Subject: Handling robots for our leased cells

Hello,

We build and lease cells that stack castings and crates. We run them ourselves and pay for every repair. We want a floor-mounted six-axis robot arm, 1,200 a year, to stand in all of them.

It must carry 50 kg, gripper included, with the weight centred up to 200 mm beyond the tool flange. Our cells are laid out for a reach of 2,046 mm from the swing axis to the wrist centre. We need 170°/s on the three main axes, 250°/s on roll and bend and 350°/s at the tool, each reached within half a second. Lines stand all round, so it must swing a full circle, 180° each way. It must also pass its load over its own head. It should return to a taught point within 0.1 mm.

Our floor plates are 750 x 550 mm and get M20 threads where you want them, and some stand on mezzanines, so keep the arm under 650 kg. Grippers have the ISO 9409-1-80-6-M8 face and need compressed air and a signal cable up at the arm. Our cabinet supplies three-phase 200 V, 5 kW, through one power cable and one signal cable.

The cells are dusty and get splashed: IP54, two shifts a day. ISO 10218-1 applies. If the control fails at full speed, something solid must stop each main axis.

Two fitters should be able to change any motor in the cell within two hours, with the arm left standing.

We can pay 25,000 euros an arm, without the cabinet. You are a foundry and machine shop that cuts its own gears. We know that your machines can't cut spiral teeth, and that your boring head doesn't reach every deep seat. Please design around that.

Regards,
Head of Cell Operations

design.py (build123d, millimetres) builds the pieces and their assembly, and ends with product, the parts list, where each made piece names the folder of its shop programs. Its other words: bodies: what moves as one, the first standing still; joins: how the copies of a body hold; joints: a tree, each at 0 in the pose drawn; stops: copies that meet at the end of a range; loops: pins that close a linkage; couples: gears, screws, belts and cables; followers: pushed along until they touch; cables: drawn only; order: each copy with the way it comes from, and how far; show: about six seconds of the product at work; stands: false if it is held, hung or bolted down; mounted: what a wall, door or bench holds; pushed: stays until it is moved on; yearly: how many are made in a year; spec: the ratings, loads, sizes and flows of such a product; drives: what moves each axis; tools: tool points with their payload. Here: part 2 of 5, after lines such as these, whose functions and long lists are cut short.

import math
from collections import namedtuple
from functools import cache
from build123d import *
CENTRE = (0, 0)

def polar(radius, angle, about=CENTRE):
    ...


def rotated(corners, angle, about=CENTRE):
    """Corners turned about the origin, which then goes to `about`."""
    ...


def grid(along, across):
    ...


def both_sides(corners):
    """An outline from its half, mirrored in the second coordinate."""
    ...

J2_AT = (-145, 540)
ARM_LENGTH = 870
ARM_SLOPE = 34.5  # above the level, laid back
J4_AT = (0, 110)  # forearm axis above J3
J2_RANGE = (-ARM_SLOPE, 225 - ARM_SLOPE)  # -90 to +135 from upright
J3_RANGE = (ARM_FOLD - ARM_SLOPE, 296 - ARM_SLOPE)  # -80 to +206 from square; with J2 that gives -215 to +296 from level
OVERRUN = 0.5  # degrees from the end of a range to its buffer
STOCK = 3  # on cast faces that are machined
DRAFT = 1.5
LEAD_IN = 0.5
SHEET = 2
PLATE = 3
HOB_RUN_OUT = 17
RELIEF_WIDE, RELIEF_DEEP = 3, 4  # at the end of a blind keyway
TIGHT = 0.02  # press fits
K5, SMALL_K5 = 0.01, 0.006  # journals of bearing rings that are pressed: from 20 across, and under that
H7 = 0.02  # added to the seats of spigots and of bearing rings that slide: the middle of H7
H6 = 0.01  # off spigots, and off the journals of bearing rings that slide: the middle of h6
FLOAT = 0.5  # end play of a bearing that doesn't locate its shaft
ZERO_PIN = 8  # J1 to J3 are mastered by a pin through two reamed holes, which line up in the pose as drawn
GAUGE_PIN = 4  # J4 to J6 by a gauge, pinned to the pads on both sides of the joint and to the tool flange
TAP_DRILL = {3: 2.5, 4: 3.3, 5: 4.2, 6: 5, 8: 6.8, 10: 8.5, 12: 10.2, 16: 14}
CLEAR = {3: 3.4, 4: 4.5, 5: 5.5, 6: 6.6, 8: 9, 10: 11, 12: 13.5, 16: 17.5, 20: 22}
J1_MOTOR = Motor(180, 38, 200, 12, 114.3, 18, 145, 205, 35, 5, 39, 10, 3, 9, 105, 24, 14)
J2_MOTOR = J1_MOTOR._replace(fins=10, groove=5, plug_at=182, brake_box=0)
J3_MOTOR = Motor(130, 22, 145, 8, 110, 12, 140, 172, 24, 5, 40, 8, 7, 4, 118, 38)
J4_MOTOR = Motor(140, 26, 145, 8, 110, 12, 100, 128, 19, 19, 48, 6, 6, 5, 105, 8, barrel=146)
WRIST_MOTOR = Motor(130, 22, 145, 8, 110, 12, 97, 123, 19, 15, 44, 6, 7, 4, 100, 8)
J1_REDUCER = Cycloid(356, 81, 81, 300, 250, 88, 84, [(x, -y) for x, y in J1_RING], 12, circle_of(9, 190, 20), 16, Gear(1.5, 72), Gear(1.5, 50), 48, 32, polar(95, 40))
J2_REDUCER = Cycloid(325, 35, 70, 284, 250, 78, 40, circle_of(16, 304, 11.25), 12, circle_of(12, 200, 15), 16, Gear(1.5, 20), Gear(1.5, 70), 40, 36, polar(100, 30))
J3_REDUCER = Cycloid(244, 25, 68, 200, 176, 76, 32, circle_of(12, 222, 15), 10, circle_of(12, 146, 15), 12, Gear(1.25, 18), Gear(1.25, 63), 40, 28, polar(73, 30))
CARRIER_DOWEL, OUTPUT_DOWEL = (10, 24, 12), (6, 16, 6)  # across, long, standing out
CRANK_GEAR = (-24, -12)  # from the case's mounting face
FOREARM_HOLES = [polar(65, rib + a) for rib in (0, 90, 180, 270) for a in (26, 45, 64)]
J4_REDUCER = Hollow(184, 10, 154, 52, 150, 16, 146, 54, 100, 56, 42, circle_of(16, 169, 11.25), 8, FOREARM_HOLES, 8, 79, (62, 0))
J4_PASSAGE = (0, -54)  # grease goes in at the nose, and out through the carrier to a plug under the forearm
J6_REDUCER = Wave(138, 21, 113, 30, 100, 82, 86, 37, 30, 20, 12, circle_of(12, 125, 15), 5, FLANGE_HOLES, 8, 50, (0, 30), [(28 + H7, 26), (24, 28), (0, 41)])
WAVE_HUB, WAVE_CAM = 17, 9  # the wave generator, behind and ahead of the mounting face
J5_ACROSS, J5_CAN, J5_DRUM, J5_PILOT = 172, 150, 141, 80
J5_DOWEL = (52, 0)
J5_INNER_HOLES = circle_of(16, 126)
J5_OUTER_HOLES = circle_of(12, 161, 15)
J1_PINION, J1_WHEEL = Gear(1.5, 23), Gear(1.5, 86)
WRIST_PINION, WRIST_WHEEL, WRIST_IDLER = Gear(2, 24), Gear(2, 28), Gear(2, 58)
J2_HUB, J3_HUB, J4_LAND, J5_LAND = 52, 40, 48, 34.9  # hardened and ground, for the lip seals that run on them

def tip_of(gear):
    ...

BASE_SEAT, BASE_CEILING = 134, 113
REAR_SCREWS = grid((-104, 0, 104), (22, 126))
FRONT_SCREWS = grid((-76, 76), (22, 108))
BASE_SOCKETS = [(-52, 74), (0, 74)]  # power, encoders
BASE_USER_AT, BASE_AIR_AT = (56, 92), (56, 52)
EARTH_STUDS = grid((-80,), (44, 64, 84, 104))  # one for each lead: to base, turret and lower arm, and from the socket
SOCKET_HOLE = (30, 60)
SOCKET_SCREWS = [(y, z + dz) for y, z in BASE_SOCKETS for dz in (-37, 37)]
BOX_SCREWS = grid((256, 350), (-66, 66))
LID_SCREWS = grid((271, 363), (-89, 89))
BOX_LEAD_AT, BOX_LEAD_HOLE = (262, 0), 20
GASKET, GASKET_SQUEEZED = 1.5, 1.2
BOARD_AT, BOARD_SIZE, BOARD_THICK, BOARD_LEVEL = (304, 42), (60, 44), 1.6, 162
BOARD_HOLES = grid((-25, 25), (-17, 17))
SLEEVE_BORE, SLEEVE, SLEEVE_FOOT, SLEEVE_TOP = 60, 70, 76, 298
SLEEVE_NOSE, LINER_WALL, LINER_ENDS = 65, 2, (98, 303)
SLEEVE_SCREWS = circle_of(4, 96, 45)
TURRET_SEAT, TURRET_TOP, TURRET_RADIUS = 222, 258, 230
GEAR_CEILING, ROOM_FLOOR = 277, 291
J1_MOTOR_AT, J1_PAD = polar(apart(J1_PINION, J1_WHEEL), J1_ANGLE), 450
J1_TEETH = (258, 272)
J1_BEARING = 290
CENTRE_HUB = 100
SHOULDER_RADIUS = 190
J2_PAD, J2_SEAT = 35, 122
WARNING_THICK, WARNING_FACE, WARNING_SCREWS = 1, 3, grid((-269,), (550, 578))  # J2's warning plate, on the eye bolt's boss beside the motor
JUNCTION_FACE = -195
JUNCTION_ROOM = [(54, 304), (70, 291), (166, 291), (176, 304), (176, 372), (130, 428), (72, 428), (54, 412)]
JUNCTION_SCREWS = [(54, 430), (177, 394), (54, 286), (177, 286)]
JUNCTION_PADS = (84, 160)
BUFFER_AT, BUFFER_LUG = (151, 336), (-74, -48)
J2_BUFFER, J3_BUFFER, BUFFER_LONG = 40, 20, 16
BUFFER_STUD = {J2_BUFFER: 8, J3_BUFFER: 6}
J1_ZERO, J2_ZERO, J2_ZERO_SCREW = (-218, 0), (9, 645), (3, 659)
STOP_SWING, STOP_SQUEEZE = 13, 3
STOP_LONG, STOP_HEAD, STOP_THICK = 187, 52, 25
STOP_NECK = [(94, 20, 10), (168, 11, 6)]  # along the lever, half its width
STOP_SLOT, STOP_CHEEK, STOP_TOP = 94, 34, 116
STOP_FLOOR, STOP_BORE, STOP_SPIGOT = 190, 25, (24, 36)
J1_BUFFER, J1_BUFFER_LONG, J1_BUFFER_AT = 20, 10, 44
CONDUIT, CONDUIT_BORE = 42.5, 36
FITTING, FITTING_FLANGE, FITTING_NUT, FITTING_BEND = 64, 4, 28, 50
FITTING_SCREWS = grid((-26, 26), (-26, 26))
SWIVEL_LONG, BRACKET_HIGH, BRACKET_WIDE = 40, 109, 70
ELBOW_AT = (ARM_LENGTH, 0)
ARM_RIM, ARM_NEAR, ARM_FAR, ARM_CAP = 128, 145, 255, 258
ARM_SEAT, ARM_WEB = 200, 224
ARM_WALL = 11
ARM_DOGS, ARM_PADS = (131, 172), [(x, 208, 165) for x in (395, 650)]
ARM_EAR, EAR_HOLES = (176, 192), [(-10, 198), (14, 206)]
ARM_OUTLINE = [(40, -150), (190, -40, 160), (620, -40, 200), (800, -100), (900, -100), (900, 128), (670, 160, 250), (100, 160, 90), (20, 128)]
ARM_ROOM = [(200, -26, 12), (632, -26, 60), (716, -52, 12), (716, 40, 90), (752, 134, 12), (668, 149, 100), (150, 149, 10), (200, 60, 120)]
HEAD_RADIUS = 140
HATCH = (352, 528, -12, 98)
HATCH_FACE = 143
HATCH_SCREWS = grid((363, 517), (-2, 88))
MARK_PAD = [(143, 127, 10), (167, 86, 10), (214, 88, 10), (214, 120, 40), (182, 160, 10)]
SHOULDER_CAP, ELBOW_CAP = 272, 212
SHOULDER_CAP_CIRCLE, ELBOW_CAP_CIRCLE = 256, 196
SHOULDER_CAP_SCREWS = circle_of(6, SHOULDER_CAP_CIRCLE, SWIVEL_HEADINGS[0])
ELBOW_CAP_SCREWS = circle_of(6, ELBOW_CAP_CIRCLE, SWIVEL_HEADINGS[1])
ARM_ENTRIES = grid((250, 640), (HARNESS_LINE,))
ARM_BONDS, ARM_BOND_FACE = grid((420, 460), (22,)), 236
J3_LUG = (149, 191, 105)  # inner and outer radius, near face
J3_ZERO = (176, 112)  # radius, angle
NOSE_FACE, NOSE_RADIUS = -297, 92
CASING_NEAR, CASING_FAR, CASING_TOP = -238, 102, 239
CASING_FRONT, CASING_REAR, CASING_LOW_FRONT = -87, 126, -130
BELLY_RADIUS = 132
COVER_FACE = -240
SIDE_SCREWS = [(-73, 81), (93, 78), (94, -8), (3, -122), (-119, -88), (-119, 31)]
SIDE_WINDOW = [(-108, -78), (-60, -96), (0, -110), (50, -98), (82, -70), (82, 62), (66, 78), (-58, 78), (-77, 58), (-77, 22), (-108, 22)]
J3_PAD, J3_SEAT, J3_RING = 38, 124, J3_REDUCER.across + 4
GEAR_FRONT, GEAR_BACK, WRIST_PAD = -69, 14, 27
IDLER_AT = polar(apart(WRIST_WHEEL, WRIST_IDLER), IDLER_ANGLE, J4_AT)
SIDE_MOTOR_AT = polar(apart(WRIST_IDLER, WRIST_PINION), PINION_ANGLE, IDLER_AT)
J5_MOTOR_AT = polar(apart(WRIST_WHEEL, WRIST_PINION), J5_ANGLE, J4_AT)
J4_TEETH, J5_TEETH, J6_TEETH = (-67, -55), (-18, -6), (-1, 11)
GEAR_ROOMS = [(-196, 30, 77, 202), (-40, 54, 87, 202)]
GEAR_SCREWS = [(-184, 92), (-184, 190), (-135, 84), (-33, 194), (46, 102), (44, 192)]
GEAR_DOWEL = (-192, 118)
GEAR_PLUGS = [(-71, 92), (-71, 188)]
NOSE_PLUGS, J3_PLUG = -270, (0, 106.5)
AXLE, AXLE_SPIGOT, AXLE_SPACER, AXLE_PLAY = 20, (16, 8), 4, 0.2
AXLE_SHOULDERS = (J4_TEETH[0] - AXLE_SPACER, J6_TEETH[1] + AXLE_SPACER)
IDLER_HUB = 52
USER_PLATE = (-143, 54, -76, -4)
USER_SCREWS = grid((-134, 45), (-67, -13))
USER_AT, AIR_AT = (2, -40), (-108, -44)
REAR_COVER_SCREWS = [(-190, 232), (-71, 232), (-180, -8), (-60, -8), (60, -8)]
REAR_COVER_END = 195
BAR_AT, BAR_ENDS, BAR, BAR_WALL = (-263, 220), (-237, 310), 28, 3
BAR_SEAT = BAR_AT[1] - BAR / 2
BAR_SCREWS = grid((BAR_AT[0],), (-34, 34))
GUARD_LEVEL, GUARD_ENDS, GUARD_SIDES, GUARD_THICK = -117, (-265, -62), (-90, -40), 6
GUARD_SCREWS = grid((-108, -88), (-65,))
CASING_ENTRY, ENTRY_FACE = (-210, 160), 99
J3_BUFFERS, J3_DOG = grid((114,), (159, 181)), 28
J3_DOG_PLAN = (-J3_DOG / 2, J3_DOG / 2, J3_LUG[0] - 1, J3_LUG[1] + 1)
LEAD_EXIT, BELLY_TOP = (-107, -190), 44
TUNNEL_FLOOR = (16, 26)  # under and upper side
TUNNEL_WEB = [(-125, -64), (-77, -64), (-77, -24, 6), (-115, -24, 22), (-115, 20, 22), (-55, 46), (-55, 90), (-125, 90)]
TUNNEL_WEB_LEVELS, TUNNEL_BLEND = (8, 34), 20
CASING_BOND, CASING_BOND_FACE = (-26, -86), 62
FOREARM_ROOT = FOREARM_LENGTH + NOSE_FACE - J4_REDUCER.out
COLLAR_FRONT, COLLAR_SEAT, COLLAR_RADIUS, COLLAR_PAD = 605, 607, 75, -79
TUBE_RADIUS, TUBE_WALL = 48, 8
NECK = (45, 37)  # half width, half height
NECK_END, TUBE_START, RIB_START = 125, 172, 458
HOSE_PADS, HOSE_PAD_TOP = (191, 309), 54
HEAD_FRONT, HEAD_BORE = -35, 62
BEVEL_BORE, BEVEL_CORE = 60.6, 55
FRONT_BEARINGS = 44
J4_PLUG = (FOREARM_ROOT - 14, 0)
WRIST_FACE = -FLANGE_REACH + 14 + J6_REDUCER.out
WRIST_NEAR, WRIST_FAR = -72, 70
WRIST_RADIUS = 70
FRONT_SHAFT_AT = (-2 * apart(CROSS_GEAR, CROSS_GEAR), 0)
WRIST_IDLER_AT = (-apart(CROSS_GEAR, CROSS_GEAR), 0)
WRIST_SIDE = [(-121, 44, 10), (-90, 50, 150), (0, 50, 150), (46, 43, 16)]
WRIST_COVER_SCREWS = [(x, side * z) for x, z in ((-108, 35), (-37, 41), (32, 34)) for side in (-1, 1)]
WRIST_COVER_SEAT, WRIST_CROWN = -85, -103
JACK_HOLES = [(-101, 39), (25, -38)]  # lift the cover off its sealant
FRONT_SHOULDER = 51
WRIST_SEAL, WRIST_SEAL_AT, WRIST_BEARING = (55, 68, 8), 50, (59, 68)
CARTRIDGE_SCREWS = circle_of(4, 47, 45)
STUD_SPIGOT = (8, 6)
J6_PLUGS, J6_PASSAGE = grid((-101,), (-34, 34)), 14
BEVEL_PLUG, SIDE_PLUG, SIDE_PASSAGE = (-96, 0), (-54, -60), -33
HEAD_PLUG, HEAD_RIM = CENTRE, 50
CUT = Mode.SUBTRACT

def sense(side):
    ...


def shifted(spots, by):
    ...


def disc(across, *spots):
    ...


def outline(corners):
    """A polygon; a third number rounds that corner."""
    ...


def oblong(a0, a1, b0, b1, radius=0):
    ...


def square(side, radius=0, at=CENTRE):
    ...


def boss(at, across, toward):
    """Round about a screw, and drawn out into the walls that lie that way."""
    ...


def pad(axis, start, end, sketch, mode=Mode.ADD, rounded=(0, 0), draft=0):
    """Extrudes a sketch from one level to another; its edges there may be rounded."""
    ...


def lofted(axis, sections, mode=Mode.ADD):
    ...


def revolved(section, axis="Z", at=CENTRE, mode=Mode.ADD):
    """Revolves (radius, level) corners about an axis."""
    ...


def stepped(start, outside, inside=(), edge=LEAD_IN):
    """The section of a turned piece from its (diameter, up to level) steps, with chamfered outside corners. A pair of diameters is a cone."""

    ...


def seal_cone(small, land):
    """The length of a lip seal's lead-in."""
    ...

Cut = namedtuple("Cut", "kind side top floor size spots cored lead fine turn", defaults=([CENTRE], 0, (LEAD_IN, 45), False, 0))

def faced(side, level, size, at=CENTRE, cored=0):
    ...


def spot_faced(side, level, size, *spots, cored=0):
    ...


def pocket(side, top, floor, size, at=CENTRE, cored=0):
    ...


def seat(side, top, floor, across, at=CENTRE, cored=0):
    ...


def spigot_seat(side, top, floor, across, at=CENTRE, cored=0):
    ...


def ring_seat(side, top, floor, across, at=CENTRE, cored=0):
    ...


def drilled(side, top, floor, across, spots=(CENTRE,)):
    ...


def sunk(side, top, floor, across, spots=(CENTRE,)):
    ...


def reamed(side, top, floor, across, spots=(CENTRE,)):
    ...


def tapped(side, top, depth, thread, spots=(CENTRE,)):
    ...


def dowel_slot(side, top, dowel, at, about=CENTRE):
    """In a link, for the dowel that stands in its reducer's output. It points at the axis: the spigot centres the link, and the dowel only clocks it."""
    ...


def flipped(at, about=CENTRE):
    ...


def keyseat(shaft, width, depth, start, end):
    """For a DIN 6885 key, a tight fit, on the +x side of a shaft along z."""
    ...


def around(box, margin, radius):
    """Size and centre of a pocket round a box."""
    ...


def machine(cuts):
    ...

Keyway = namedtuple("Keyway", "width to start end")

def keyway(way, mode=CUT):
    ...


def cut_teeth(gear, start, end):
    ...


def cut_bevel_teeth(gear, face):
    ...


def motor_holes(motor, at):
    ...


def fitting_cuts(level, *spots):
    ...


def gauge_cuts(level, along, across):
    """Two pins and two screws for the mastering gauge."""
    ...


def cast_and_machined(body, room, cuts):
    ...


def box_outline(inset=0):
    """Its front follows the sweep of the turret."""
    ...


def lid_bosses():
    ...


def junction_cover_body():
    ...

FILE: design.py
@cache
def junction_cover_room():
    with BuildPart() as room:
        pad("Y", JUNCTION_FACE + STOCK + 1, JUNCTION_FACE - 13, outline([(*corner, 8) for corner in JUNCTION_ROOM]), rounded=(0, 4), draft=2 * DRAFT)
    return room.part


JUNCTION_COVER_CUTS = [
    faced("+Y", JUNCTION_FACE, (156, 176), (116, 358)),
    sunk("-Y", JUNCTION_FACE - 27, JUNCTION_FACE - 12, 20, JUNCTION_SCREWS),
    drilled("+Y", JUNCTION_FACE, JUNCTION_FACE - 13, CLEAR[8], JUNCTION_SCREWS),
    tapped("-Y", JUNCTION_FACE - 32, 12, 8, grid(JUNCTION_PADS, (314, 354))),
]


def make_junction_cover():
    return cast_and_machined(junction_cover_body(), junction_cover_room(), JUNCTION_COVER_CUTS)


def shoulder_dogs():
    """Each meets its buffer on the turret flat and over its whole face."""
    front, rear = BUFFER_LUG[0] - BUFFER_LONG - J2_AT[0], BUFFER_LUG[1] + BUFFER_LONG - J2_AT[0]
    tip = BUFFER_AT[1] - J2_BUFFER / 2 + 3 - J2_AT[1]
    return outline(rotated([(front, -160), (front, tip, 2), (front - 48, tip, 6), (front - 54, -172)], -ARM_SLOPE - J2_RANGE[1] - OVERRUN)) \
        + outline(rotated([(rear, -128), (rear, tip, 2), (rear + 32, tip + 24, 6), (rear + 48, -62)], -ARM_SLOPE - J2_RANGE[0] + OVERRUN))


def elbow_lug():
    """Its two ends meet the buffers on the elbow's dog flat."""
    (inner, outer, _), face = J3_LUG, J3_DOG / 2 + BUFFER_LONG
    ends = [rotated([(way * face, inner - 30), (way * face, outer + 60)], -ARM_SLOPE - limit - way * OVERRUN, ELBOW_AT) for limit, way in zip(J3_RANGE, (-1, 1))]
    return outline(ends[0] + ends[1][::-1]) & disc(2 * outer, ELBOW_AT)


@cache
def lower_arm_body():
    with BuildPart() as body:
        pad("Y", ARM_NEAR, ARM_FAR, outline(ARM_OUTLINE), rounded=(16, 16))
        for at, radius, crown, cap in ((CENTRE, SHOULDER_RADIUS, 166, SHOULDER_CAP), (ELBOW_AT, HEAD_RADIUS, HEAD_RADIUS - 4, ELBOW_CAP)):
            revolved([(0, ARM_RIM - STOCK), (radius, ARM_RIM - STOCK), (radius, 136), (crown, 214, 14), (cap / 2 + 6, 232), (cap / 2 + 2, ARM_CAP + STOCK), (0, ARM_CAP + STOCK)], "Y", at)
        # zero-mark pad, stop dogs, lifting ear and pads
        pad("Y", ARM_RIM - STOCK, ARM_NEAR + 20, outline(MARK_PAD))
        pad("Y", ARM_RIM - STOCK, ARM_NEAR + 5, oblong(176, 198, -11, 11, 6))
        pad("Y", *ARM_DOGS, shoulder_dogs())
        pad("Y", 132, 156, elbow_lug())
        pad("Y", J3_LUG[2] - STOCK, 132, elbow_lug() - disc(2 * J3_LUG[0], ELBOW_AT))
        pad("Y", *ARM_EAR, outline([(-44, 157), (-22, 212, 18), (26, 226, 18), (36, 164)]), rounded=(2, 2))
        pad("Y", HATCH_FACE - STOCK, ARM_NEAR + 5, oblong(*HATCH, 8))
        pad("Z", -36, 8, outline([(556, ARM_NEAR + 3), (630, ARM_NEAR - 13, 4), (636, ARM_NEAR + 3)]))
        pad("Z", 96, 110, outline([(584, ARM_NEAR + 3), (668, ARM_NEAR - 9, 4), (680, ARM_NEAR + 3)]))
        pad("Y", ARM_NEAR - 5, ARM_NEAR + 5, oblong(668, 700, -4, 40, 5))
        for x, y, top in ARM_PADS:
            pad("Z", 150, top, oblong(x - 26, x + 26, y - 20, y + 20, 6), rounded=(0, 2))
        for at in ARM_ENTRIES:
            pad("Y", ARM_FAR - 5, ARM_CAP + STOCK, square(FITTING + 4, 8, at))
    return body.part


@cache
def lower_arm_room():
    with BuildPart() as room:
        pad("Y", ARM_NEAR + ARM_WALL, ARM_FAR - ARM_WALL, outline(ARM_ROOM), rounded=(6, 6))
        pad("Y", 110, 170, oblong(HATCH[0] + 22, HATCH[1] - 22, HATCH[2] + 18, HATCH[3] - 18, 12))
        pad("Y", 230, 290, disc(46, *ARM_ENTRIES))
        pad("Y", ARM_BOND_FACE, ARM_FAR, disc(20, *ARM_BONDS), CUT)
        for at, reducer, cap in ((CENTRE, J2_REDUCER, SHOULDER_CAP), (ELBOW_AT, J3_REDUCER, ELBOW_CAP)):
            cup = reducer.across / 2 + 6
            revolved([(0, 100), (cup, 100), (cup, 172), (cup - 20, ARM_SEAT - 5), (0, ARM_SEAT - 5)], "Y", at)
            revolved([(0, ARM_WEB + STOCK), (cap / 2 - 18, ARM_WEB + STOCK), (cap / 2 - 17, 290), (0, 290)], "Y", at)
    return room.part


LOWER_ARM_CUTS = [
    faced("-Y", ARM_RIM, (420, 390), (15, 0)),
    faced("-Y", ARM_RIM, 2 * HEAD_RADIUS + 4, ELBOW_AT, 250),
    faced("-Y", J3_LUG[2], (184, 112), (ARM_LENGTH - 72, 138)),
    spigot_seat("-Y", ARM_SEAT - 5, ARM_SEAT, J2_REDUCER.carrier),
    spigot_seat("-Y", ARM_SEAT - 5, ARM_SEAT, J3_REDUCER.carrier, ELBOW_AT),
    drilled("-Y", ARM_SEAT, ARM_WEB + 4, CLEAR[16], J2_REDUCER.out_holes),
    drilled("-Y", ARM_SEAT, ARM_WEB + 4, CLEAR[12], shifted(J3_REDUCER.out_holes, ELBOW_AT)),
    dowel_slot("-Y", ARM_SEAT, CARRIER_DOWEL, flipped(J2_REDUCER.dowel)),
    dowel_slot("-Y", ARM_SEAT, CARRIER_DOWEL, flipped(J3_REDUCER.dowel, ELBOW_AT), ELBOW_AT),
    reamed("-Y", ARM_RIM, ARM_RIM + 14, ZERO_PIN, rotated([(J2_ZERO[0] - J2_AT[0], J2_ZERO[1] - J2_AT[1])], -ARM_SLOPE)),
    reamed("-Y", J3_LUG[2], 157, ZERO_PIN, [polar(*J3_ZERO, ELBOW_AT)]),
    pocket("-Y", HATCH_FACE - 4, HATCH_FACE, *around(HATCH, 3, 10)),
    tapped("-Y", HATCH_FACE, 16, 5, HATCH_SCREWS),
    tapped("-Y", ARM_BOND_FACE, 10, 6, ARM_BONDS),
    tapped("-Y", ARM_RIM, 9, 5, [(186, 141), (194, 129), (196, 108), (194, 96), (178, 101)]),
    tapped("-Y", ARM_RIM, 14, 10, [(166, 118)]),
    tapped("-Y", ARM_NEAR - 5, 8, 5, [(684, 6), (684, 18), (684, 30)]),
    sunk("-Y", ARM_EAR[0], ARM_EAR[0] + 3, 22, EAR_HOLES[1:]),
    drilled("-Y", ARM_EAR[0], ARM_EAR[1] + 1, 13, EAR_HOLES),
    faced("+Y", ARM_CAP, SHOULDER_CAP + 12, cored=230),
    faced("+Y", ARM_CAP, ELBOW_CAP + 12, ELBOW_AT, 170),
    *fitting_cuts(ARM_CAP, *ARM_ENTRIES),
    spot_faced("+Y", ARM_WEB, 230),
    spot_faced("+Y", ARM_WEB, 170, ELBOW_AT),
    tapped("+Y", ARM_WEB, 27, 10, [CENTRE, ELBOW_AT]),
    tapped("+Y", ARM_CAP, 13, 5, SHOULDER_CAP_SCREWS + shifted(ELBOW_CAP_SCREWS, ELBOW_AT)),
]


def make_lower_arm():
    return cast_and_machined(lower_arm_body(), lower_arm_room(), LOWER_ARM_CUTS)


def belly_outline(inset=0):
    """The elbow's lower box, round about J3."""
    box = outline([(CASING_LOW_FRONT + inset, -97 + inset, 4), (0, -104 + inset), (103 - inset, -83 + inset), (103 - inset, BELLY_TOP - inset), (CASING_LOW_FRONT + inset, BELLY_TOP - inset, 4)])
    return box + (disc(2 * (BELLY_RADIUS - inset)) & oblong(-100, 103 - inset, -140, 0))


@cache
def elbow_casing_body():
    with BuildPart() as body:
        pad("X", CASING_FRONT + STOCK, CASING_REAR + STOCK, oblong(CASING_NEAR, CASING_FAR, -16, CASING_TOP, 10), rounded=(5, 0))
        pad("Y", CASING_NEAR + 1, CASING_FAR - 1, belly_outline())
        pad("Y", COVER_FACE - STOCK, CASING_NEAR + 8, side_cover_outline())
        pad("Y", 80, J3_SEAT + STOCK, disc(J3_RING))
        # nose, and the tunnel behind it, drawn in beside the J4 motor
        pad("X", NOSE_FACE - STOCK, -240, disc(2 * NOSE_RADIUS, J4_AT), rounded=(0, 6))
        pad("X", -252, CASING_FRONT + 10, outline([(-64, TUNNEL_FLOOR[0], 8), (94, TUNNEL_FLOOR[0], 30), (94, 200, 40), (-64, 200, 34)]), rounded=(6, 0))
        lofted("X", [*[(x, oblong(-84, 0, 15, 196, 30)) for x in (-250, -246)], (-232, oblong(-86, 0, 15, 150, 24)), (-188, oblong(-86, 0, 15, 66, 14)),
                     (CASING_LOW_FRONT + 5, oblong(-70, 0, 15, 60, 14))])
        blend = [(-165, -62), (-165, -76), (CASING_LOW_FRONT, -72, TUNNEL_BLEND), (CASING_LOW_FRONT, -100), (CASING_LOW_FRONT + 5, -100), (CASING_LOW_FRONT + 5, -62)]
        pad("Z", TUNNEL_FLOOR[0], BELLY_TOP, outline(blend))
        pad("Y", 62, 80, outline([(-250, 22), (CASING_LOW_FRONT + 3, -48), (CASING_LOW_FRONT + 3, 22)]), rounded=(3, 3))
        # pads
        pad("X", CASING_FRONT - STOCK, CASING_FRONT + 8, square(118, 6, SIDE_MOTOR_AT))
        pad("X", CASING_LOW_FRONT - 2 * STOCK, CASING_LOW_FRONT + 3, oblong(*USER_PLATE, 8))
        pad("X", CASING_LOW_FRONT - 2, CASING_LOW_FRONT + 3, outline([(-222, 34), (-178, 34), (-178, -62), (-200, -80), (-222, -62)]))
        pad("Z", 180, BAR_SEAT, oblong(BAR_AT[0] - 14, BAR_AT[0] + 14, BAR_SCREWS[0][1] - 13, BAR_SCREWS[1][1] + 13, 6))
        pad("Z", GUARD_LEVEL, -92, oblong(-118, -78, GUARD_SIDES[0], GUARD_SIDES[1], 6))
        pad("Y", -NOSE_RADIUS - 1, -80, oblong(-280, -252, 94, 126, 4))
        pad("Y", 70, ENTRY_FACE + STOCK, square(FITTING + 4, 8, CASING_ENTRY))
        pad("Y", 88, CASING_FAR, disc(24, polar(J3_ZERO[0], J3_ZERO[1] + ARM_SLOPE)))
        pad("Y", CASING_FAR - 2, J3_SEAT + STOCK, oblong(*J3_DOG_PLAN, 1))
        for x in (-48, 88):
            pad("Y", COVER_FACE - STOCK, CASING_NEAR + 3, oblong(x - 14, x + 16, 194, 208, 4), rounded=(1, 0))
    return body.part


@cache
def elbow_casing_room():
    with BuildPart() as room:
        pad("X", GEAR_FRONT + STOCK, CASING_REAR + 30, oblong(CASING_NEAR + 8, 88, -1, CASING_TOP - 12, 8))
        pad("Y", CASING_NEAR + 11, 86, belly_outline(10) + oblong(-77, 0, 0, 70))
        pad("Y", COVER_FACE - 30, CASING_NEAR + 20, outline([(*corner, 6) for corner in SIDE_WINDOW]))
        pad("Y", J3_PAD - STOCK, 100, square(119, 10), CUT)
        # the tunnel's floor carries the forearm's side loads: it runs on round the harness, to the bulkhead and the J3 motor's pedestal
        pad("Z", *TUNNEL_WEB_LEVELS, outline(TUNNEL_WEB), CUT)
        pad("X", -243, CASING_FRONT + STOCK, oblong(-54, 84, TUNNEL_FLOOR[1], 190, 28))
        pad("X", -110, -70, oblong(-36, 30, TUNNEL_FLOOR[1], 66, 10))
        pad("X", CASING_FRONT - 30, GEAR_FRONT + 10, disc(54, SIDE_MOTOR_AT))
        # a tube keeps the harness off the J4 shaft, and the reducer's grease off the harness
        pad("X", -244, CASING_FRONT + 2 * STOCK, disc(66, J4_AT), CUT)
        pad("X", CASING_FRONT - 8, CASING_FRONT + 2 * STOCK, disc(76, J4_AT), CUT)
        revolved(stepped(NOSE_FACE - 30, [(104, -253), (54, CASING_FRONT - 1), (44, GEAR_FRONT + 10)], edge=0), "X", J4_AT)
        pad("X", NOSE_FACE - 30, -262, disc(140, J4_AT))
        pad("X", CASING_LOW_FRONT - 30, -100, oblong(USER_PLATE[0] + 18, USER_PLATE[1] - 18, USER_PLATE[2] + 14, USER_PLATE[3] - 12, 10))
        pad("Y", 70, 130, disc(40, CASING_ENTRY))
        revolved([(0, 10), (24, 10), (24, 58), (46, 58, 8), (48, 99), (91, 99), (91, 116), (97, 116), (97, 155), (0, 155)], "Y")
        pad("Y", CASING_BOND_FACE, 100, disc(20, CASING_BOND), CUT)
    return room.part


USER_FACE = CASING_LOW_FRONT - STOCK
J3_DOG_THREAD = tapped("+X", J3_DOG / 2, J3_DOG + 3, BUFFER_STUD[J3_BUFFER], J3_BUFFERS)
ELBOW_CASING_CUTS = [
    faced("-Y", COVER_FACE, (240, 230), (-14, -20)),
    tapped("-Y", COVER_FACE, 15, 5, SIDE_SCREWS),
    spot_faced("-Y", J3_PAD, (120, 120, 10.5)),
    spigot_seat("-Y", J3_PAD, J3_PAD + 5, J3_MOTOR.spigot, cored=44),
    seat("-Y", J3_PAD + 5, J3_PAD + 14, 55, cored=44),
    tapped("-Y", J3_PAD, 16, 8, motor_holes(J3_MOTOR, CENTRE)),
    tapped("-Y", CASING_BOND_FACE, 10, 6, [CASING_BOND]),
    *gauge_cuts(-NOSE_RADIUS - 1, (-272, -260), (101, 119)),
    faced("+Y", J3_SEAT, J3_REDUCER.across + 8, cored=190),
    spot_faced("+Y", J3_SEAT, *around(J3_DOG_PLAN, 5, 10.5)),
    ring_seat("+Y", J3_SEAT, J3_SEAT - 11, J3_REDUCER.pilot, cored=178),
    pocket("+Y", J3_SEAT - 11, 97, 188, cored=90),
    tapped("+Y", J3_SEAT, 23, 10, J3_REDUCER.case_holes),
    *fitting_cuts(ENTRY_FACE, CASING_ENTRY),
    reamed("+Y", CASING_FAR, CASING_FAR - 11, ZERO_PIN, [polar(J3_ZERO[0], J3_ZERO[1] + ARM_SLOPE)]),
    faced("-X", NOSE_FACE, 2 * NOSE_RADIUS + 4, J4_AT, 136),
    spigot_seat("-X", NOSE_FACE, NOSE_FACE + J4_REDUCER.back + 1, J4_REDUCER.pilot, J4_AT, 136),
    tapped("-X", NOSE_FACE, 17, 8, shifted(J4_REDUCER.case_holes, J4_AT)),
    spot_faced("-X", CASING_FRONT, (120, 120, 6), SIDE_MOTOR_AT),
    spigot_seat("-X", CASING_FRONT, CASING_FRONT + 5, J4_MOTOR.spigot, SIDE_MOTOR_AT, 50),
    pocket("-X", CASING_FRONT + 5, GEAR_FRONT + 1, 60, SIDE_MOTOR_AT, 50),
    tapped("-X", CASING_FRONT, 15, 8, motor_holes(J4_MOTOR, SIDE_MOTOR_AT)),
    pocket("-X", USER_FACE - 4, USER_FACE, *around(USER_PLATE, 1, 10.5)),
    tapped("-X", USER_FACE, 16, 5, USER_SCREWS),
    faced("+X", CASING_REAR, (346, 262), (-68, 111)),
    *[pocket("+X", GEAR_FRONT + 4, GEAR_FRONT, *around(room, 8, 32)) for room in GEAR_ROOMS],
    spigot_seat("+X", GEAR_FRONT, GEAR_FRONT - 7 - FLOAT, 65, J4_AT, 40),
    seat("+X", GEAR_FRONT - 7 - FLOAT, GEAR_FRONT - 15, 62, J4_AT, 40),
    pocket("+X", GEAR_FRONT - 15, CASING_FRONT - 2, 53, J4_AT, 40),
    pocket("+X", GEAR_FRONT, AXLE_SHOULDERS[0], IDLER_HUB + 4, IDLER_AT),
    seat("+X", AXLE_SHOULDERS[0], AXLE_SHOULDERS[0] - AXLE_SPIGOT[1] - FLOAT, AXLE_SPIGOT[0], IDLER_AT),
    reamed("+X", GEAR_FRONT, GEAR_FRONT - 8, 6, [GEAR_DOWEL]),
    tapped("+X", GEAR_FRONT, 21, 8, GEAR_SCREWS),
    tapped("+X", CASING_REAR, 13, 5, REAR_COVER_SCREWS),
    J3_DOG_THREAD,
    tapped("+Z", BAR_SEAT, 16, 6, BAR_SCREWS),
    tapped("+Y", NOSE_RADIUS, 26, 10, [(NOSE_PLUGS, J4_AT[1])]),
    tapped("-Z", -J3_RING / 2, 34, 10, [J3_PLUG]),
    drilled("+Z", BELLY_TOP, BELLY_TOP - 16, 24, [LEAD_EXIT]),
    tapped("-Z", GUARD_LEVEL, 11, 5, GUARD_SCREWS),
]


def make_elbow_casing():
    return cast_and_machined(elbow_casing_body(), elbow_casing_room(), ELBOW_CASING_CUTS)


def gear_case_outline(wall=0):
    long, short = (oblong(a0 - wall, a1 + wall, b0 - wall, b1 + wall, 24 + wall) for a0, a1, b0, b1 in GEAR_ROOMS)
    return long + short


@cache
def gear_case_body():
    with BuildPart() as body:
        pad("X", GEAR_FRONT - STOCK, GEAR_BACK + 2, gear_case_outline(7))
        pad("X", GEAR_BACK, WRIST_PAD + STOCK, gear_case_outline(7) + square(128, 14, SIDE_MOTOR_AT) + square(126, 14, J5_MOTOR_AT))
    return body.part


@cache
def gear_case_room():
    with BuildPart() as room:
        pad("X", GEAR_FRONT - 25, GEAR_BACK, gear_case_outline() - disc(20, *GEAR_SCREWS) - disc(16, GEAR_DOWEL))
        pad("X", 0, WRIST_PAD + 25, disc(60, SIDE_MOTOR_AT, J5_MOTOR_AT))
    return room.part


GEAR_CASE_CUTS = [
    faced("-X", GEAR_FRONT, (270, 145), (-71, 140)),
    reamed("-X", GEAR_FRONT, GEAR_FRONT + 10, 6, [GEAR_DOWEL]),
    sunk("-X", GEAR_BACK - 1, GEAR_BACK + 3, 24, [J4_AT]),
    pocket("-X", GEAR_BACK - 1, AXLE_SHOULDERS[1] + AXLE_PLAY, IDLER_HUB + 4, IDLER_AT),
    seat("-X", AXLE_SHOULDERS[1] + AXLE_PLAY, AXLE_SHOULDERS[1] + AXLE_SPIGOT[1] + FLOAT, AXLE_SPIGOT[0], IDLER_AT),
    faced("+X", WRIST_PAD, (316, 158), (-71, 146)),
    spigot_seat("+X", WRIST_PAD, WRIST_PAD - 5, WRIST_MOTOR.spigot, SIDE_MOTOR_AT, 56),
    spigot_seat("+X", WRIST_PAD, WRIST_PAD - 5, WRIST_MOTOR.spigot, J5_MOTOR_AT, 56),
    sunk("+X", WRIST_PAD, 9, 14, GEAR_SCREWS),
    drilled("-X", GEAR_FRONT, 10, CLEAR[8], GEAR_SCREWS),
    tapped("+X", WRIST_PAD, 16, 8, motor_holes(WRIST_MOTOR, SIDE_MOTOR_AT) + motor_holes(WRIST_MOTOR, J5_MOTOR_AT)),
    tapped("+X", WRIST_PAD, 16, 10, GEAR_PLUGS),
]


def make_gear_case():
    return cast_and_machined(gear_case_body(), gear_case_room(), GEAR_CASE_CUTS)


@cache
def rear_cover_body():
    with BuildPart() as body:
        pad("X", CASING_REAR - STOCK, REAR_COVER_END, oblong(CASING_NEAR + 3, CASING_FAR - 3, 10, CASING_TOP - 3, 22), rounded=(0, 18), draft=DRAFT)
        pad("X", CASING_REAR - STOCK, REAR_COVER_END - 8, oblong(CASING_NEAR + 12, CASING_FAR - 6, -14, 60, 14), rounded=(0, 10), draft=DRAFT)
        pad("X", CASING_REAR - STOCK, CASING_REAR + 6, oblong(CASING_NEAR + 1, CASING_FAR - 1, -15, CASING_TOP - 1, 10), draft=DRAFT)
    return body.part


@cache
def rear_cover_room():
    with BuildPart() as room:
        pad("X", CASING_REAR - STOCK - 1, REAR_COVER_END - 4, oblong(CASING_NEAR + 7, CASING_FAR - 7, 14, CASING_TOP - 7, 18), rounded=(0, 14), draft=DRAFT)
        pad("X", CASING_REAR - STOCK - 1, REAR_COVER_END - 12, oblong(CASING_NEAR + 16, CASING_FAR - 10, -10, 56, 10), rounded=(0, 6), draft=DRAFT)
        for at in REAR_COVER_SCREWS:
            pad("X", REAR_COVER_END, CASING_REAR - STOCK - 2, disc(27, at), CUT, draft=DRAFT)
    return room.part


REAR_COVER_CUTS = [
    faced("-X", CASING_REAR, (344, 260), (-68, 111)),
    sunk("+X", REAR_COVER_END, CASING_REAR + 5, 16, REAR_COVER_SCREWS),
    drilled("-X", CASING_REAR, CASING_REAR + 6, CLEAR[5], REAR_COVER_SCREWS),
]


def make_rear_cover():
    return cast_and_machined(rear_cover_body(), rear_cover_room(), REAR_COVER_CUTS)


def neck_section(half_wide, half_high, radius):
    return oblong(-half_wide, half_wide, -half_high, half_high, radius)

@cache
def forearm_body():
    neck, tube = neck_section(NECK[0] - 1, NECK[1], 22), TUBE_RADIUS - 0.5
    with BuildPart() as body:
        lofted("X", [(0, neck), (NECK_END, neck), (TUBE_START, neck_section(tube, tube, tube - 1))])
        revolved([(0, TUBE_START - 8), (40, TUBE_START - 8), (TUBE_RADIUS, TUBE_START, 10), (TUBE_RADIUS, COLLAR_FRONT, 5), (COLLAR_RADIUS, COLLAR_FRONT, 2),
                  (COLLAR_RADIUS, FOREARM_ROOT + STOCK), (0, FOREARM_ROOT + STOCK)], "X")
        with BuildPart() as rib:
            slope = [(RIB_START - 14, TUBE_RADIUS - 4), (COLLAR_FRONT + 4, COLLAR_RADIUS - 1)]
            lofted("X", [(x, oblong(-12, 12, 26, top, 7)) for x, top in slope])
        add([rib.part.rotate(Axis.X, 90 * k) for k in range(4)])
        # head, with the flange of the J5 reducer and the seat of the cartridge
        pad("Y", -NECK[0] + 1.5, 38, disc(2 * HEAD_RIM) & oblong(HEAD_FRONT - STOCK, 60, -60, 60))
        pad("Y", 33, NECK[0] + STOCK, disc(J5_CAN - 2))
        pad("Y", -NECK[0] - STOCK, -35, disc(58))
        # pads for the mastering gauge and for the user's hoses
        pad("Y", -NECK[0] - 1, -35, oblong(62, 92, -17, 17, 3))
        pad("Y", COLLAR_PAD, -60, oblong(637, FOREARM_ROOT - 2, -17, 17, 3))
        for x in HOSE_PADS:
            lofted("Z", [(36, oblong(x - 24, x + 24, -26, 26, 14)), (HOSE_PAD_TOP, oblong(x - 9, x + 9, -18, 18, 6))])
    return body.part


@cache
def forearm_room():
    inner = TUBE_RADIUS - TUBE_WALL
    with BuildPart() as room:
        revolved([(0, -130), (BEVEL_CORE / 2, -130), (BEVEL_CORE / 2, FRONT_BEARINGS - 7), (21, FRONT_BEARINGS + 2), (21, 70), (28, 80), (28, NECK_END), (inner, TUBE_START + 1),
                  (inner, COLLAR_FRONT + 12), (47, COLLAR_FRONT + 24), (47, FOREARM_ROOT + 60), (0, FOREARM_ROOT + 60)], "X")
        neck = neck_section(NECK[0] - 10, NECK[1] - 9, 15)
        lofted("X", [(70, neck_section(20, 20, 18)), (78, neck_section(31, 27, 15)), (98, neck), (NECK_END, neck), (TUBE_START, neck_section(inner - 0.5, inner - 0.5, inner - 2))])
        for x in HOSE_PADS:
            lofted("Z", [(28, oblong(x - 16, x + 16, -20, 20, 10)), (HOSE_PAD_TOP - TUBE_WALL, oblong(x - 5, x + 5, -12, 12, 4))])
        pad("Y", 6, 130, disc(BEVEL_CORE - 1))
        pad("Y", -130, 10, disc(35))
    return room.part


def collar_seat(y, z):
    """The seat of a washer on the collar, milled from the side."""
    side, (low, high) = "+Y" if y > 0 else "-Y", sorted(math.copysign(v, z) for v in (abs(z) - 14.5, abs(z) + 15))
    return pocket(side, sense(side) * COLLAR_RADIUS, sense(side) * round(abs(y) - 8.5), *around((COLLAR_SEAT - 18, COLLAR_SEAT, low, high), 0, 6.5), cored=16)


FOREARM_CUTS = [
    spot_faced("+Y", NECK[0], J5_CAN + 2, cored=50),
    spigot_seat("+Y", NECK[0], NECK[0] - 4, J5_PILOT, cored=50),
    pocket("+Y", NECK[0] - 4, 16, BEVEL_BORE + 0.4, cored=50),
    dowel_slot("+Y", NECK[0], OUTPUT_DOWEL, J5_DOWEL),
    tapped("+Y", NECK[0], 14, 5, J5_INNER_HOLES),
    spot_faced("-Y", -NECK[0], 62, cored=32),
    spigot_seat("-Y", -NECK[0], -18, 40, cored=32),
    tapped("-Y", -NECK[0], 11, 4, CARTRIDGE_SCREWS),
    *gauge_cuts(-NECK[0] - 1, (67, 85), (-10, 10)),
    *gauge_cuts(COLLAR_PAD, (648, 660), (-8, 8)),
    *[collar_seat(*hole) for hole in FOREARM_HOLES],
    tapped("-Z", -HEAD_RIM, 24, 10, [HEAD_PLUG]),
    pocket("-X", HEAD_FRONT - 4, HEAD_FRONT, 65, cored=50),
    seat("-X", HEAD_FRONT, HEAD_FRONT + 5, HEAD_BORE, cored=50),
    pocket("-X", HEAD_FRONT + 5, 0, BEVEL_BORE, cored=50),
    pocket("-X", 0, FRONT_BEARINGS - 8, BEVEL_BORE - 0.2, cored=50),
    Cut("bore", "-X", FRONT_BEARINGS - 3, FRONT_BEARINGS + 18, 47 + H7),
    faced("+X", FOREARM_ROOT, 2 * COLLAR_RADIUS + 4, cored=90),
    spigot_seat("+X", FOREARM_ROOT, FOREARM_ROOT - 5, J4_REDUCER.boss, cored=90),
    drilled("+X", FOREARM_ROOT, COLLAR_FRONT - 1, CLEAR[8], FOREARM_HOLES),
    dowel_slot("+X", FOREARM_ROOT, OUTPUT_DOWEL, J4_REDUCER.dowel),
    drilled("+X", FOREARM_ROOT, J4_PLUG[0] - 4, 6, [J4_PASSAGE]),
    tapped("-Z", -COLLAR_RADIUS, 16, 10, [J4_PLUG]),
]


def make_forearm():
    return cast_and_machined(forearm_body(), forearm_room(), FOREARM_CUTS)


@cache
def wrist_housing_body():
    front = WRIST_FACE - STOCK
    with BuildPart() as body:
        # the drum behind the flange, cut back to a wedge that clears the forearm at 125 degrees
        pad("X", front, -40, disc(2 * WRIST_RADIUS))
        pad("Y", -80, 80, outline(both_sides([(front - 1, 72), (-103, 72), (-61, 15, 6), (-55, 0)])), Mode.INTERSECT)
        pad("Y", 31, 60, disc(J5_CAN + 3), CUT)
        pad("Y", 48, WRIST_FAR + STOCK, disc(J5_ACROSS) + outline(both_sides([(-116, 54, 14), (-22, 82), (0, 82)])))
        pad("Y", WRIST_NEAR - STOCK, -NECK[0] - 2, outline(both_sides(WRIST_SIDE)))
        pad("Z", 55, WRIST_RADIUS + 6, oblong(-119, -105, -12, 12, 4), rounded=(0, 2))
    return body.part


@cache
def wrist_housing_room():
    with BuildPart() as room:
        pad("Y", 47, 100, disc(J5_CAN - 6))
        pad("Y", -100, -46, disc(64))
        revolved(stepped(-150, [(36, FRONT_SHAFT_AT[0] - 19), (44, FRONT_SHAFT_AT[0] + 12)], edge=0), "X")
    return room.part


WRIST_HOUSING_CUTS = [
    faced("-X", WRIST_FACE, 2 * WRIST_RADIUS + 4),
    spigot_seat("-X", WRIST_FACE, WRIST_FACE + 7, J6_REDUCER.pilot, cored=32),
    spigot_seat("-X", WRIST_FACE + 7, WRIST_FACE + WAVE_HUB, 42, cored=32),
    pocket("-X", WRIST_FACE + WAVE_HUB, FRONT_SHAFT_AT[0] - 18, 39.5, cored=32),
    tapped("-X", WRIST_FACE, 10.5, 5, J6_REDUCER.case_holes),
    faced("+Y", WRIST_FAR, (210, 178), (-16, 0)),
    spigot_seat("+Y", WRIST_FAR, 47, J5_CAN, cored=140),
    tapped("+Y", WRIST_FAR, 24, 5, J5_OUTER_HOLES),
    faced("-Y", WRIST_NEAR, (174, 106), (-38, 0)),
    spigot_seat("-Y", WRIST_NEAR, FLOAT - WRIST_BEARING[0], 72, cored=60),
    seat("-Y", FLOAT - WRIST_BEARING[0], -WRIST_SEAL_AT, WRIST_SEAL[1], cored=60),
    pocket("-Y", WRIST_NEAR, -FRONT_SHOULDER, 56, FRONT_SHAFT_AT),
    spigot_seat("-Y", -FRONT_SHOULDER, -8, 40, FRONT_SHAFT_AT),
    tapped("-Y", -FRONT_SHOULDER, 17.5, 4, shifted(CARTRIDGE_SCREWS, FRONT_SHAFT_AT)),
    tapped("-Y", WRIST_NEAR, 14, 5, WRIST_COVER_SCREWS),
    reamed("-Y", WRIST_NEAR, WRIST_NEAR + STUD_SPIGOT[1] + 0.5, STUD_SPIGOT[0], [WRIST_IDLER_AT]),
    tapped("-Y", WRIST_NEAR, 18.5, 5, [WRIST_IDLER_AT]),
    drilled("+Y", WRIST_FAR, J6_PASSAGE - 4, TAP_DRILL[10], [*J6_PLUGS, BEVEL_PLUG]),
    tapped("+Y", WRIST_FAR, 13, 10, [*J6_PLUGS, BEVEL_PLUG]),
    drilled("-X", WRIST_FACE + 7, J6_PLUGS[0][0], 6, [(J6_PASSAGE, z) for _, z in J6_PLUGS]),
    drilled("-Y", WRIST_NEAR, SIDE_PLUG[1], 6, [(SIDE_PLUG[0], SIDE_PASSAGE)]),
    tapped("-Z", -WRIST_SIDE[1][1], 13, 10, [SIDE_PLUG]),
    reamed("+Z", WRIST_RADIUS + 6, WRIST_RADIUS, GAUGE_PIN, grid((-112,), (-6, 6))),
]


def make_wrist_housing():
    return cast_and_machined(wrist_housing_body(), wrist_housing_room(), WRIST_HOUSING_CUTS)


def inset_side(by):
    return both_sides([(x - math.copysign(by, x + 40), z - by, r) for x, z, r in WRIST_SIDE])


def cover_boss(x, z, across):
    return boss((x, z), across, (0.2 * (x + 37), math.copysign(10, z)))


@cache
def wrist_cover_body():
    side = outline(both_sides(WRIST_SIDE))
    crown = outline(both_sides([(-103, 17, 5), (-84, 19, 80), (-4, 19, 80), (22, 16, 6)]))
    with BuildPart() as body:
        lofted("Y", [(WRIST_NEAR + STOCK, side), (-91, outline(inset_side(0.6))), (WRIST_CROWN, crown)])
        pad("Y", -94, WRIST_CROWN - 1.5, oblong(-95, -74, -27, 27, 4), draft=2 * DRAFT)
        for x, z in WRIST_COVER_SCREWS:
            pad("Y", WRIST_COVER_SEAT - 2, WRIST_CROWN, cover_boss(x, z, 20), CUT, draft=-2 * DRAFT)
    return body.part


@cache
def wrist_cover_room():
    with BuildPart() as room:
        pad("Y", WRIST_NEAR + STOCK + 1, -86, outline(inset_side(6.5)), draft=2 * DRAFT)
        for x, z in WRIST_COVER_SCREWS:
            pad("Y", -88, WRIST_NEAR + STOCK + 2, cover_boss(x, z, 28), CUT, draft=2 * DRAFT)
        pad("Y", WRIST_NEAR + STOCK + 1, -80, oblong(-113, 30, -30, 30, 29), draft=2 * DRAFT)
        pad("Y", -75, -95, oblong(-110, 26, -26, 26, 25), rounded=(0, 3), draft=2 * DRAFT)
    return room.part


WRIST_COVER_CUTS = [
    faced("+Y", WRIST_NEAR, (174, 106), (-38, 0)),
    sunk("-Y", WRIST_CROWN, WRIST_COVER_SEAT, 10, WRIST_COVER_SCREWS),
    tapped("+Y", WRIST_NEAR, 18, 4, JACK_HOLES),
    drilled("+Y", WRIST_NEAR, WRIST_COVER_SEAT - 1, CLEAR[5], WRIST_COVER_SCREWS),
]


def make_wrist_cover():
    return cast_and_machined(wrist_cover_body(), wrist_cover_room(), WRIST_COVER_CUTS)


# ================================================================ sheet
def plate(thick, sketch, *holes):
    with BuildPart() as piece:
        pad("Z", 0, thick, sketch)
        for hole in holes:
            pad("Z", 0, thick, hole, CUT)
    return piece.part


def make_connector_plate():
    sockets = [oblong(y - SOCKET_HOLE[0] / 2, y + SOCKET_HOLE[0] / 2, z - SOCKET_HOLE[1] / 2, z + SOCKET_HOLE[1] / 2, 2) for y, z in BASE_SOCKETS]
    return plate(PLATE, oblong(-116, 116, 10, 138, 8), disc(CLEAR[6], *REAR_SCREWS), *sockets, disc(CLEAR[4], *SOCKET_SCREWS), disc(26.4, BASE_USER_AT), disc(16.4, BASE_AIR_AT),
                 disc(CLEAR[6], *EARTH_STUDS))


def make_front_plate():
    return plate(PLATE, oblong(-88, 88, 10, 119, 8), disc(CLEAR[6], *FRONT_SCREWS))


def make_battery_lid():
    return plate(SHEET, box_outline(0.5), disc(CLEAR[5], *LID_SCREWS))


def make_box_gasket():
    return plate(GASKET, box_outline(2), disc(CLEAR[6], *BOX_SCREWS), disc(BOX_LEAD_HOLE + 1, BOX_LEAD_AT))


def make_lid_gasket():
    return plate(GASKET, box_outline(0.5), box_outline(6) - lid_bosses(), disc(CLEAR[5], *LID_SCREWS))


def make_arm_hatch():
    return plate(SHEET, oblong(*HATCH, 8), disc(CLEAR[5], *HATCH_SCREWS))


def make_shoulder_cap():
    return plate(SHEET, disc(SHOULDER_CAP), disc(CLEAR[5], *SHOULDER_CAP_SCREWS))


def make_elbow_cap():
    return plate(SHEET, disc(ELBOW_CAP), disc(CLEAR[5], *ELBOW_CAP_SCREWS))


def side_cover_outline():
    return belly_outline() + oblong(-83, 103, 0, 92, 6)


def make_side_cover():
    return plate(SHEET, side_cover_outline(), disc(CLEAR[5], *SIDE_SCREWS))


def make_j2_warning_plate():
    return plate(WARNING_THICK, oblong(-296, -242, 542, 586, 3), disc(CLEAR[4], *WARNING_SCREWS))


def make_j3_warning_plate():
    """Lies under the two upper screws of the side cover."""
    return plate(WARNING_THICK, oblong(-81, 101, 69, 91, 3), disc(CLEAR[5], *SIDE_SCREWS[:2]))


def make_user_plate():
    return plate(PLATE, oblong(*USER_PLATE, 8), disc(CLEAR[5], *USER_SCREWS), disc(26.4, USER_AT), disc(16.4, AIR_AT))


def make_cable_guard():
    return plate(GUARD_THICK, oblong(*GUARD_ENDS, *GUARD_SIDES, 4), disc(CLEAR[5], *GUARD_SCREWS))


BUFFER_SEAT = STOP_SLOT / 2 - J1_BUFFER_LONG


def stop_outline():
    """Tipped over, first a buffer and then the flank above it lie flat on the cheek. The hammer head keeps the dog on one corner as the neck folds."""
    step = J1_BUFFER_AT + J1_BUFFER / 2 + 3
    seat_side = rotated([(6, BUFFER_SEAT, 20), (step, BUFFER_SEAT, 2)], -STOP_SWING)
    flank = rotated([(step, STOP_SLOT / 2, 1), (step + 20, STOP_SLOT / 2, 3)], -STOP_SWING - STOP_SQUEEZE)
    return outline(rotated(both_sides([(-25, 22, 14), *seat_side, *flank, *STOP_NECK, (STOP_LONG - 8, STOP_HEAD / 2, 4), (STOP_LONG, STOP_HEAD / 2, 4)]), 90))


STOP_LEVER_CUTS = [reamed("+Z", STOP_THICK, -1, STOP_BORE)]
# Each buffer's thread, as it lies when the lever is tipped to that side.
STOP_THREADS = {-sense(side) * STOP_SWING: tapped(side, sense(side) * BUFFER_SEAT, 12, BUFFER_STUD[J1_BUFFER], [(J1_BUFFER_AT, STOP_THICK / 2)]) for side in ("-X", "+X")}


def make_stop_lever():
    with BuildPart() as piece:
        pad("Z", 0, STOP_THICK, stop_outline() - disc(STOP_BORE))
        for tipped, cut in STOP_THREADS.items():
            with Locations(Rot(0, 0, -tipped)):
                machine([cut])
    return piece.part


def bracket_sizes(circle):
    """Where a bracket's screws stand, along and across it, and half its span over the legs."""
    along, across = polar(circle / 2, 30)
    return along, across, round(along) - 15


def bracket_foot(circle):
    along, across, span = bracket_sizes(circle)
    return oblong(span + 7, span + 23, -across - 8, across + 8, 6) - disc(CLEAR[5], (along, -across), (along, across))


def swivel_bracket(circle):
    """A hat that stands on four screws of a hub cap, and holds a conduit's swivel on the axis."""
    span, bend = bracket_sizes(circle)[2], PLATE
    half = [(span + 10, 0), (span - PLATE, 0, bend + PLATE), (span - PLATE, BRACKET_HIGH - PLATE, bend), (0, BRACKET_HIGH - PLATE),
            (0, BRACKET_HIGH), (span, BRACKET_HIGH, bend + PLATE), (span, PLATE, bend), (span + 10, PLATE)]
    with BuildPart() as piece:
        pad("Y", -BRACKET_WIDE / 2, BRACKET_WIDE / 2, outline(half))
        pad("Z", 0, PLATE, bracket_foot(circle))
        mirror(about=Plane.YZ)
        pad("Z", BRACKET_HIGH - PLATE, BRACKET_HIGH, bracket_holes(), CUT)
    return piece.part


def bracket_holes():
    """The steel's edge stands back between the two plastic fittings, so that no line touches it."""
    return disc(CONDUIT_BORE + 6) + disc(CLEAR[5], *FITTING_SCREWS)


def make_shoulder_bracket():
    return swivel_bracket(SHOULDER_CAP_CIRCLE)


def make_elbow_bracket():
    return swivel_bracket(ELBOW_CAP_CIRCLE)


# The screws' heads lie inside the tube, on its lower wall.
BAR_HOLES = [(0, y) for _, y in BAR_SCREWS]
DRESS_BAR_CUTS = [sunk("+X", BAR / 2, BAR_WALL - BAR / 2, 11, BAR_HOLES), drilled("+X", BAR_WALL - BAR / 2, -BAR / 2 - 1, CLEAR[6], BAR_HOLES)]


def make_dress_bar():
    with BuildPart() as piece:
        pad("Z", *BAR_ENDS, disc(BAR) - disc(BAR - 2 * BAR_WALL))
        machine(DRESS_BAR_CUTS)
    return piece.part


def make_battery_board():
    wide, high = BOARD_SIZE
    return plate(BOARD_THICK, oblong(-wide / 2, wide / 2, -high / 2, high / 2), disc(3.2, *BOARD_HOLES))


# ================================================================ turned pieces and gears
Groove = namedtuple("Groove", "across start end inside", defaults=(False,))
Teeth = namedtuple("Teeth", "gear start end")
Turned = namedtuple("Turned", "section grooves teeth keyway cuts bevel", defaults=((), (), None, (), None))


def turned(plan):
    with BuildPart() as piece:
        revolved(plan.section)
        for groove in plan.grooves:
            pad("Z", groove.start, groove.end, disc(groove.across) if groove.inside else disc(300) - disc(groove.across), CUT)
        for teeth in plan.teeth:
            cut_teeth(*teeth)
        if plan.bevel:
            cut_bevel_teeth(*plan.bevel)
        if plan.keyway:
            keyway(plan.keyway)
        machine(plan.cuts)
    return piece.part


def hub_keyway(motor, start, end):
    return Keyway(motor.key, motor.shaft / 2 + (3.3 if motor.key > 6 else 2.8), start, end)


def keyway_relief(motor):
    """The groove that a keyway in a blind bore runs out into."""
    return Groove(motor.shaft + 2 * RELIEF_DEEP, motor.tip - 1 - RELIEF_WIDE, motor.tip - 1, True)


def cross_hole(across, level):
    return reamed("+X", across / 2, -across / 2 - 1, 4, [(0, level)])


J1_SUN_TEETH = (TURRET_SEAT - CRANK_GEAR[1], TURRET_SEAT - CRANK_GEAR[0])
SLEEVE_CONE = GEAR_CEILING + 4  # the turret's pilot has entered before its seal comes down on this cone
CABLE_SLEEVE = Turned(
    stepped(BASE_CEILING - 10, [(110, BASE_CEILING), (SLEEVE_FOOT - H6, J1_SUN_TEETH[0]), (SLEEVE - H6, SLEEVE_CONE),
                                ((SLEEVE - H6, SLEEVE_NOSE), SLEEVE_CONE + seal_cone(SLEEVE_NOSE, SLEEVE)), (SLEEVE_NOSE, SLEEVE_TOP)], [(SLEEVE_BORE, SLEEVE_TOP)]),
    [Groove(67, J1_TEETH[1], J1_TEETH[1] + 2.65)],
    cuts=[drilled("-Z", BASE_CEILING - 10, BASE_CEILING + 1, CLEAR[6], SLEEVE_SCREWS)])


def make_cable_sleeve():
    return turned(CABLE_SLEEVE)


# The sun and the wheel are hobbed apart; the wheel is then shrunk and keyed on the sun's hub.
CLOSING = 0.02  # by which that narrows the upper bearing's seat, which is ground so much larger
CENTRE_KEY = (J1_TEETH[0] + 1, J1_TEETH[1] - 1)
CENTRE_GEAR = Turned(
    stepped(J1_SUN_TEETH[0], [(tip_of(J1_REDUCER.sun), J1_SUN_TEETH[1]), (CENTRE_HUB + 4, J1_TEETH[0]), (CENTRE_HUB + 2 * TIGHT, J1_TEETH[1])],
            [(90 - K5, J1_SUN_TEETH[0] + 10), (84, J1_TEETH[1] - 10), (90 - K5 + CLOSING, J1_TEETH[1])]),
    teeth=[Teeth(J1_REDUCER.sun, *J1_SUN_TEETH)], cuts=[keyseat(CENTRE_HUB, 6, 2, *CENTRE_KEY)])
CENTRE_WHEEL = Turned(stepped(J1_TEETH[0], [(tip_of(J1_WHEEL), J1_TEETH[1])], [(CENTRE_HUB, J1_TEETH[1])]), teeth=[Teeth(J1_WHEEL, *J1_TEETH)], keyway=Keyway(6, CENTRE_HUB / 2 + 2.2, *J1_TEETH))


def make_centre_gear():
    return turned(CENTRE_GEAR)


def make_centre_wheel():
    return turned(CENTRE_WHEEL)


# The main pinions are measured from their motor's flange.
J1_PINION_TEETH = (J1_PAD - J1_TEETH[1] - 1, J1_PAD - J1_TEETH[0] + 1)
J1_SCREW_SEAT = 62
J1_PINION_SHAFT = Turned(
    stepped(J1_MOTOR.shoulder, [(52, 50), (45, J1_PAD - J1_BEARING - 12), (40 + K5, J1_PINION_TEETH[0] - 12), (tip_of(J1_PINION), J1_PINION_TEETH[1])], [(J1_MOTOR.shaft, J1_MOTOR.tip + 1), (CLEAR[8], J1_SCREW_SEAT), (14, J1_PINION_TEETH[1])]),
    [Groove(27, J1_PINION_TEETH[0] - HOB_RUN_OUT, J1_PINION_TEETH[0]), keyway_relief(J1_MOTOR)], [Teeth(J1_PINION, *J1_PINION_TEETH)], hub_keyway(J1_MOTOR, J1_MOTOR.shoulder, J1_MOTOR.tip - 2))


def make_j1_pinion():
    return turned(J1_PINION_SHAFT)


def input_pinion(motor, gear, hub, screw, seat_level):
    start, end = seat_level + CRANK_GEAR[0] - 1, seat_level + CRANK_GEAR[1] + 1
    neck = start - HOB_RUN_OUT
    coned = {(hub / 2, neck - LEAD_IN): (hub / 2, neck - hub / 10), (hub / 2 - LEAD_IN, neck): (hub / 2 - hub / 8, neck)}  # clear of the hob
    section = [coned.get(corner, corner) for corner in stepped(motor.shoulder, [(hub, neck), (tip_of(gear), end)], [(motor.shaft, motor.tip + 1), (CLEAR[screw], end)])]
    return Turned(section, [Groove(gear.module * (gear.teeth - 4), neck, start), keyway_relief(motor)], [Teeth(gear, start, end)], hub_keyway(motor, motor.shoulder, motor.tip - 2))


J2_PINION = input_pinion(J2_MOTOR, J2_REDUCER.sun, J2_HUB, 8, J2_SEAT - J2_PAD)
J3_PINION = input_pinion(J3_MOTOR, J3_REDUCER.sun, J3_HUB, 6, J3_SEAT - J3_PAD)


def make_j2_pinion():
    return turned(J2_PINION)


def make_j3_pinion():
    return turned(J3_PINION)


PINION_LONG = 30
MOTOR_PINION = Turned(stepped(0, [(tip_of(WRIST_PINION), 14), (32, PINION_LONG)], [(WRIST_MOTOR.shaft, PINION_LONG)]), teeth=[Teeth(WRIST_PINION, 0, 14)], keyway=hub_keyway(WRIST_MOTOR, 0, PINION_LONG))


def make_wrist_pinion():
    return turned(MOTOR_PINION)


# An idler's bearing is pressed in to a lip, and shut in by a circlip.
IDLER = Turned(stepped(-2, [(IDLER_HUB, 0), (tip_of(WRIST_IDLER), 12), (IDLER_HUB, 18)], [(38, 0), (42 - TIGHT, 18)]), [Groove(44.5, 12, 13.85, True)], [Teeth(WRIST_IDLER, 0, 12)])


def make_idler():
    return turned(IDLER)


# The axle lies between the casing and the gear case on its two shoulders, with its spigots in blind holes.
AXLE_ENDS = (AXLE_SPIGOT[0] + 2 * TIGHT, AXLE_SPIGOT[0] - TIGHT)
IDLER_AXLE = Turned(stepped(AXLE_SHOULDERS[0] - AXLE_SPIGOT[1], [(AXLE_ENDS[0], AXLE_SHOULDERS[0]), (AXLE - H6, J4_TEETH[1]), (25, J6_TEETH[0]), (AXLE - H6, AXLE_SHOULDERS[1]),
                                                               (AXLE_ENDS[1], AXLE_SHOULDERS[1] + AXLE_SPIGOT[1])], edge=0.3))


def make_idler_axle():
    return turned(IDLER_AXLE)


J4_KEY = (NOSE_FACE - 16, NOSE_FACE + 2)
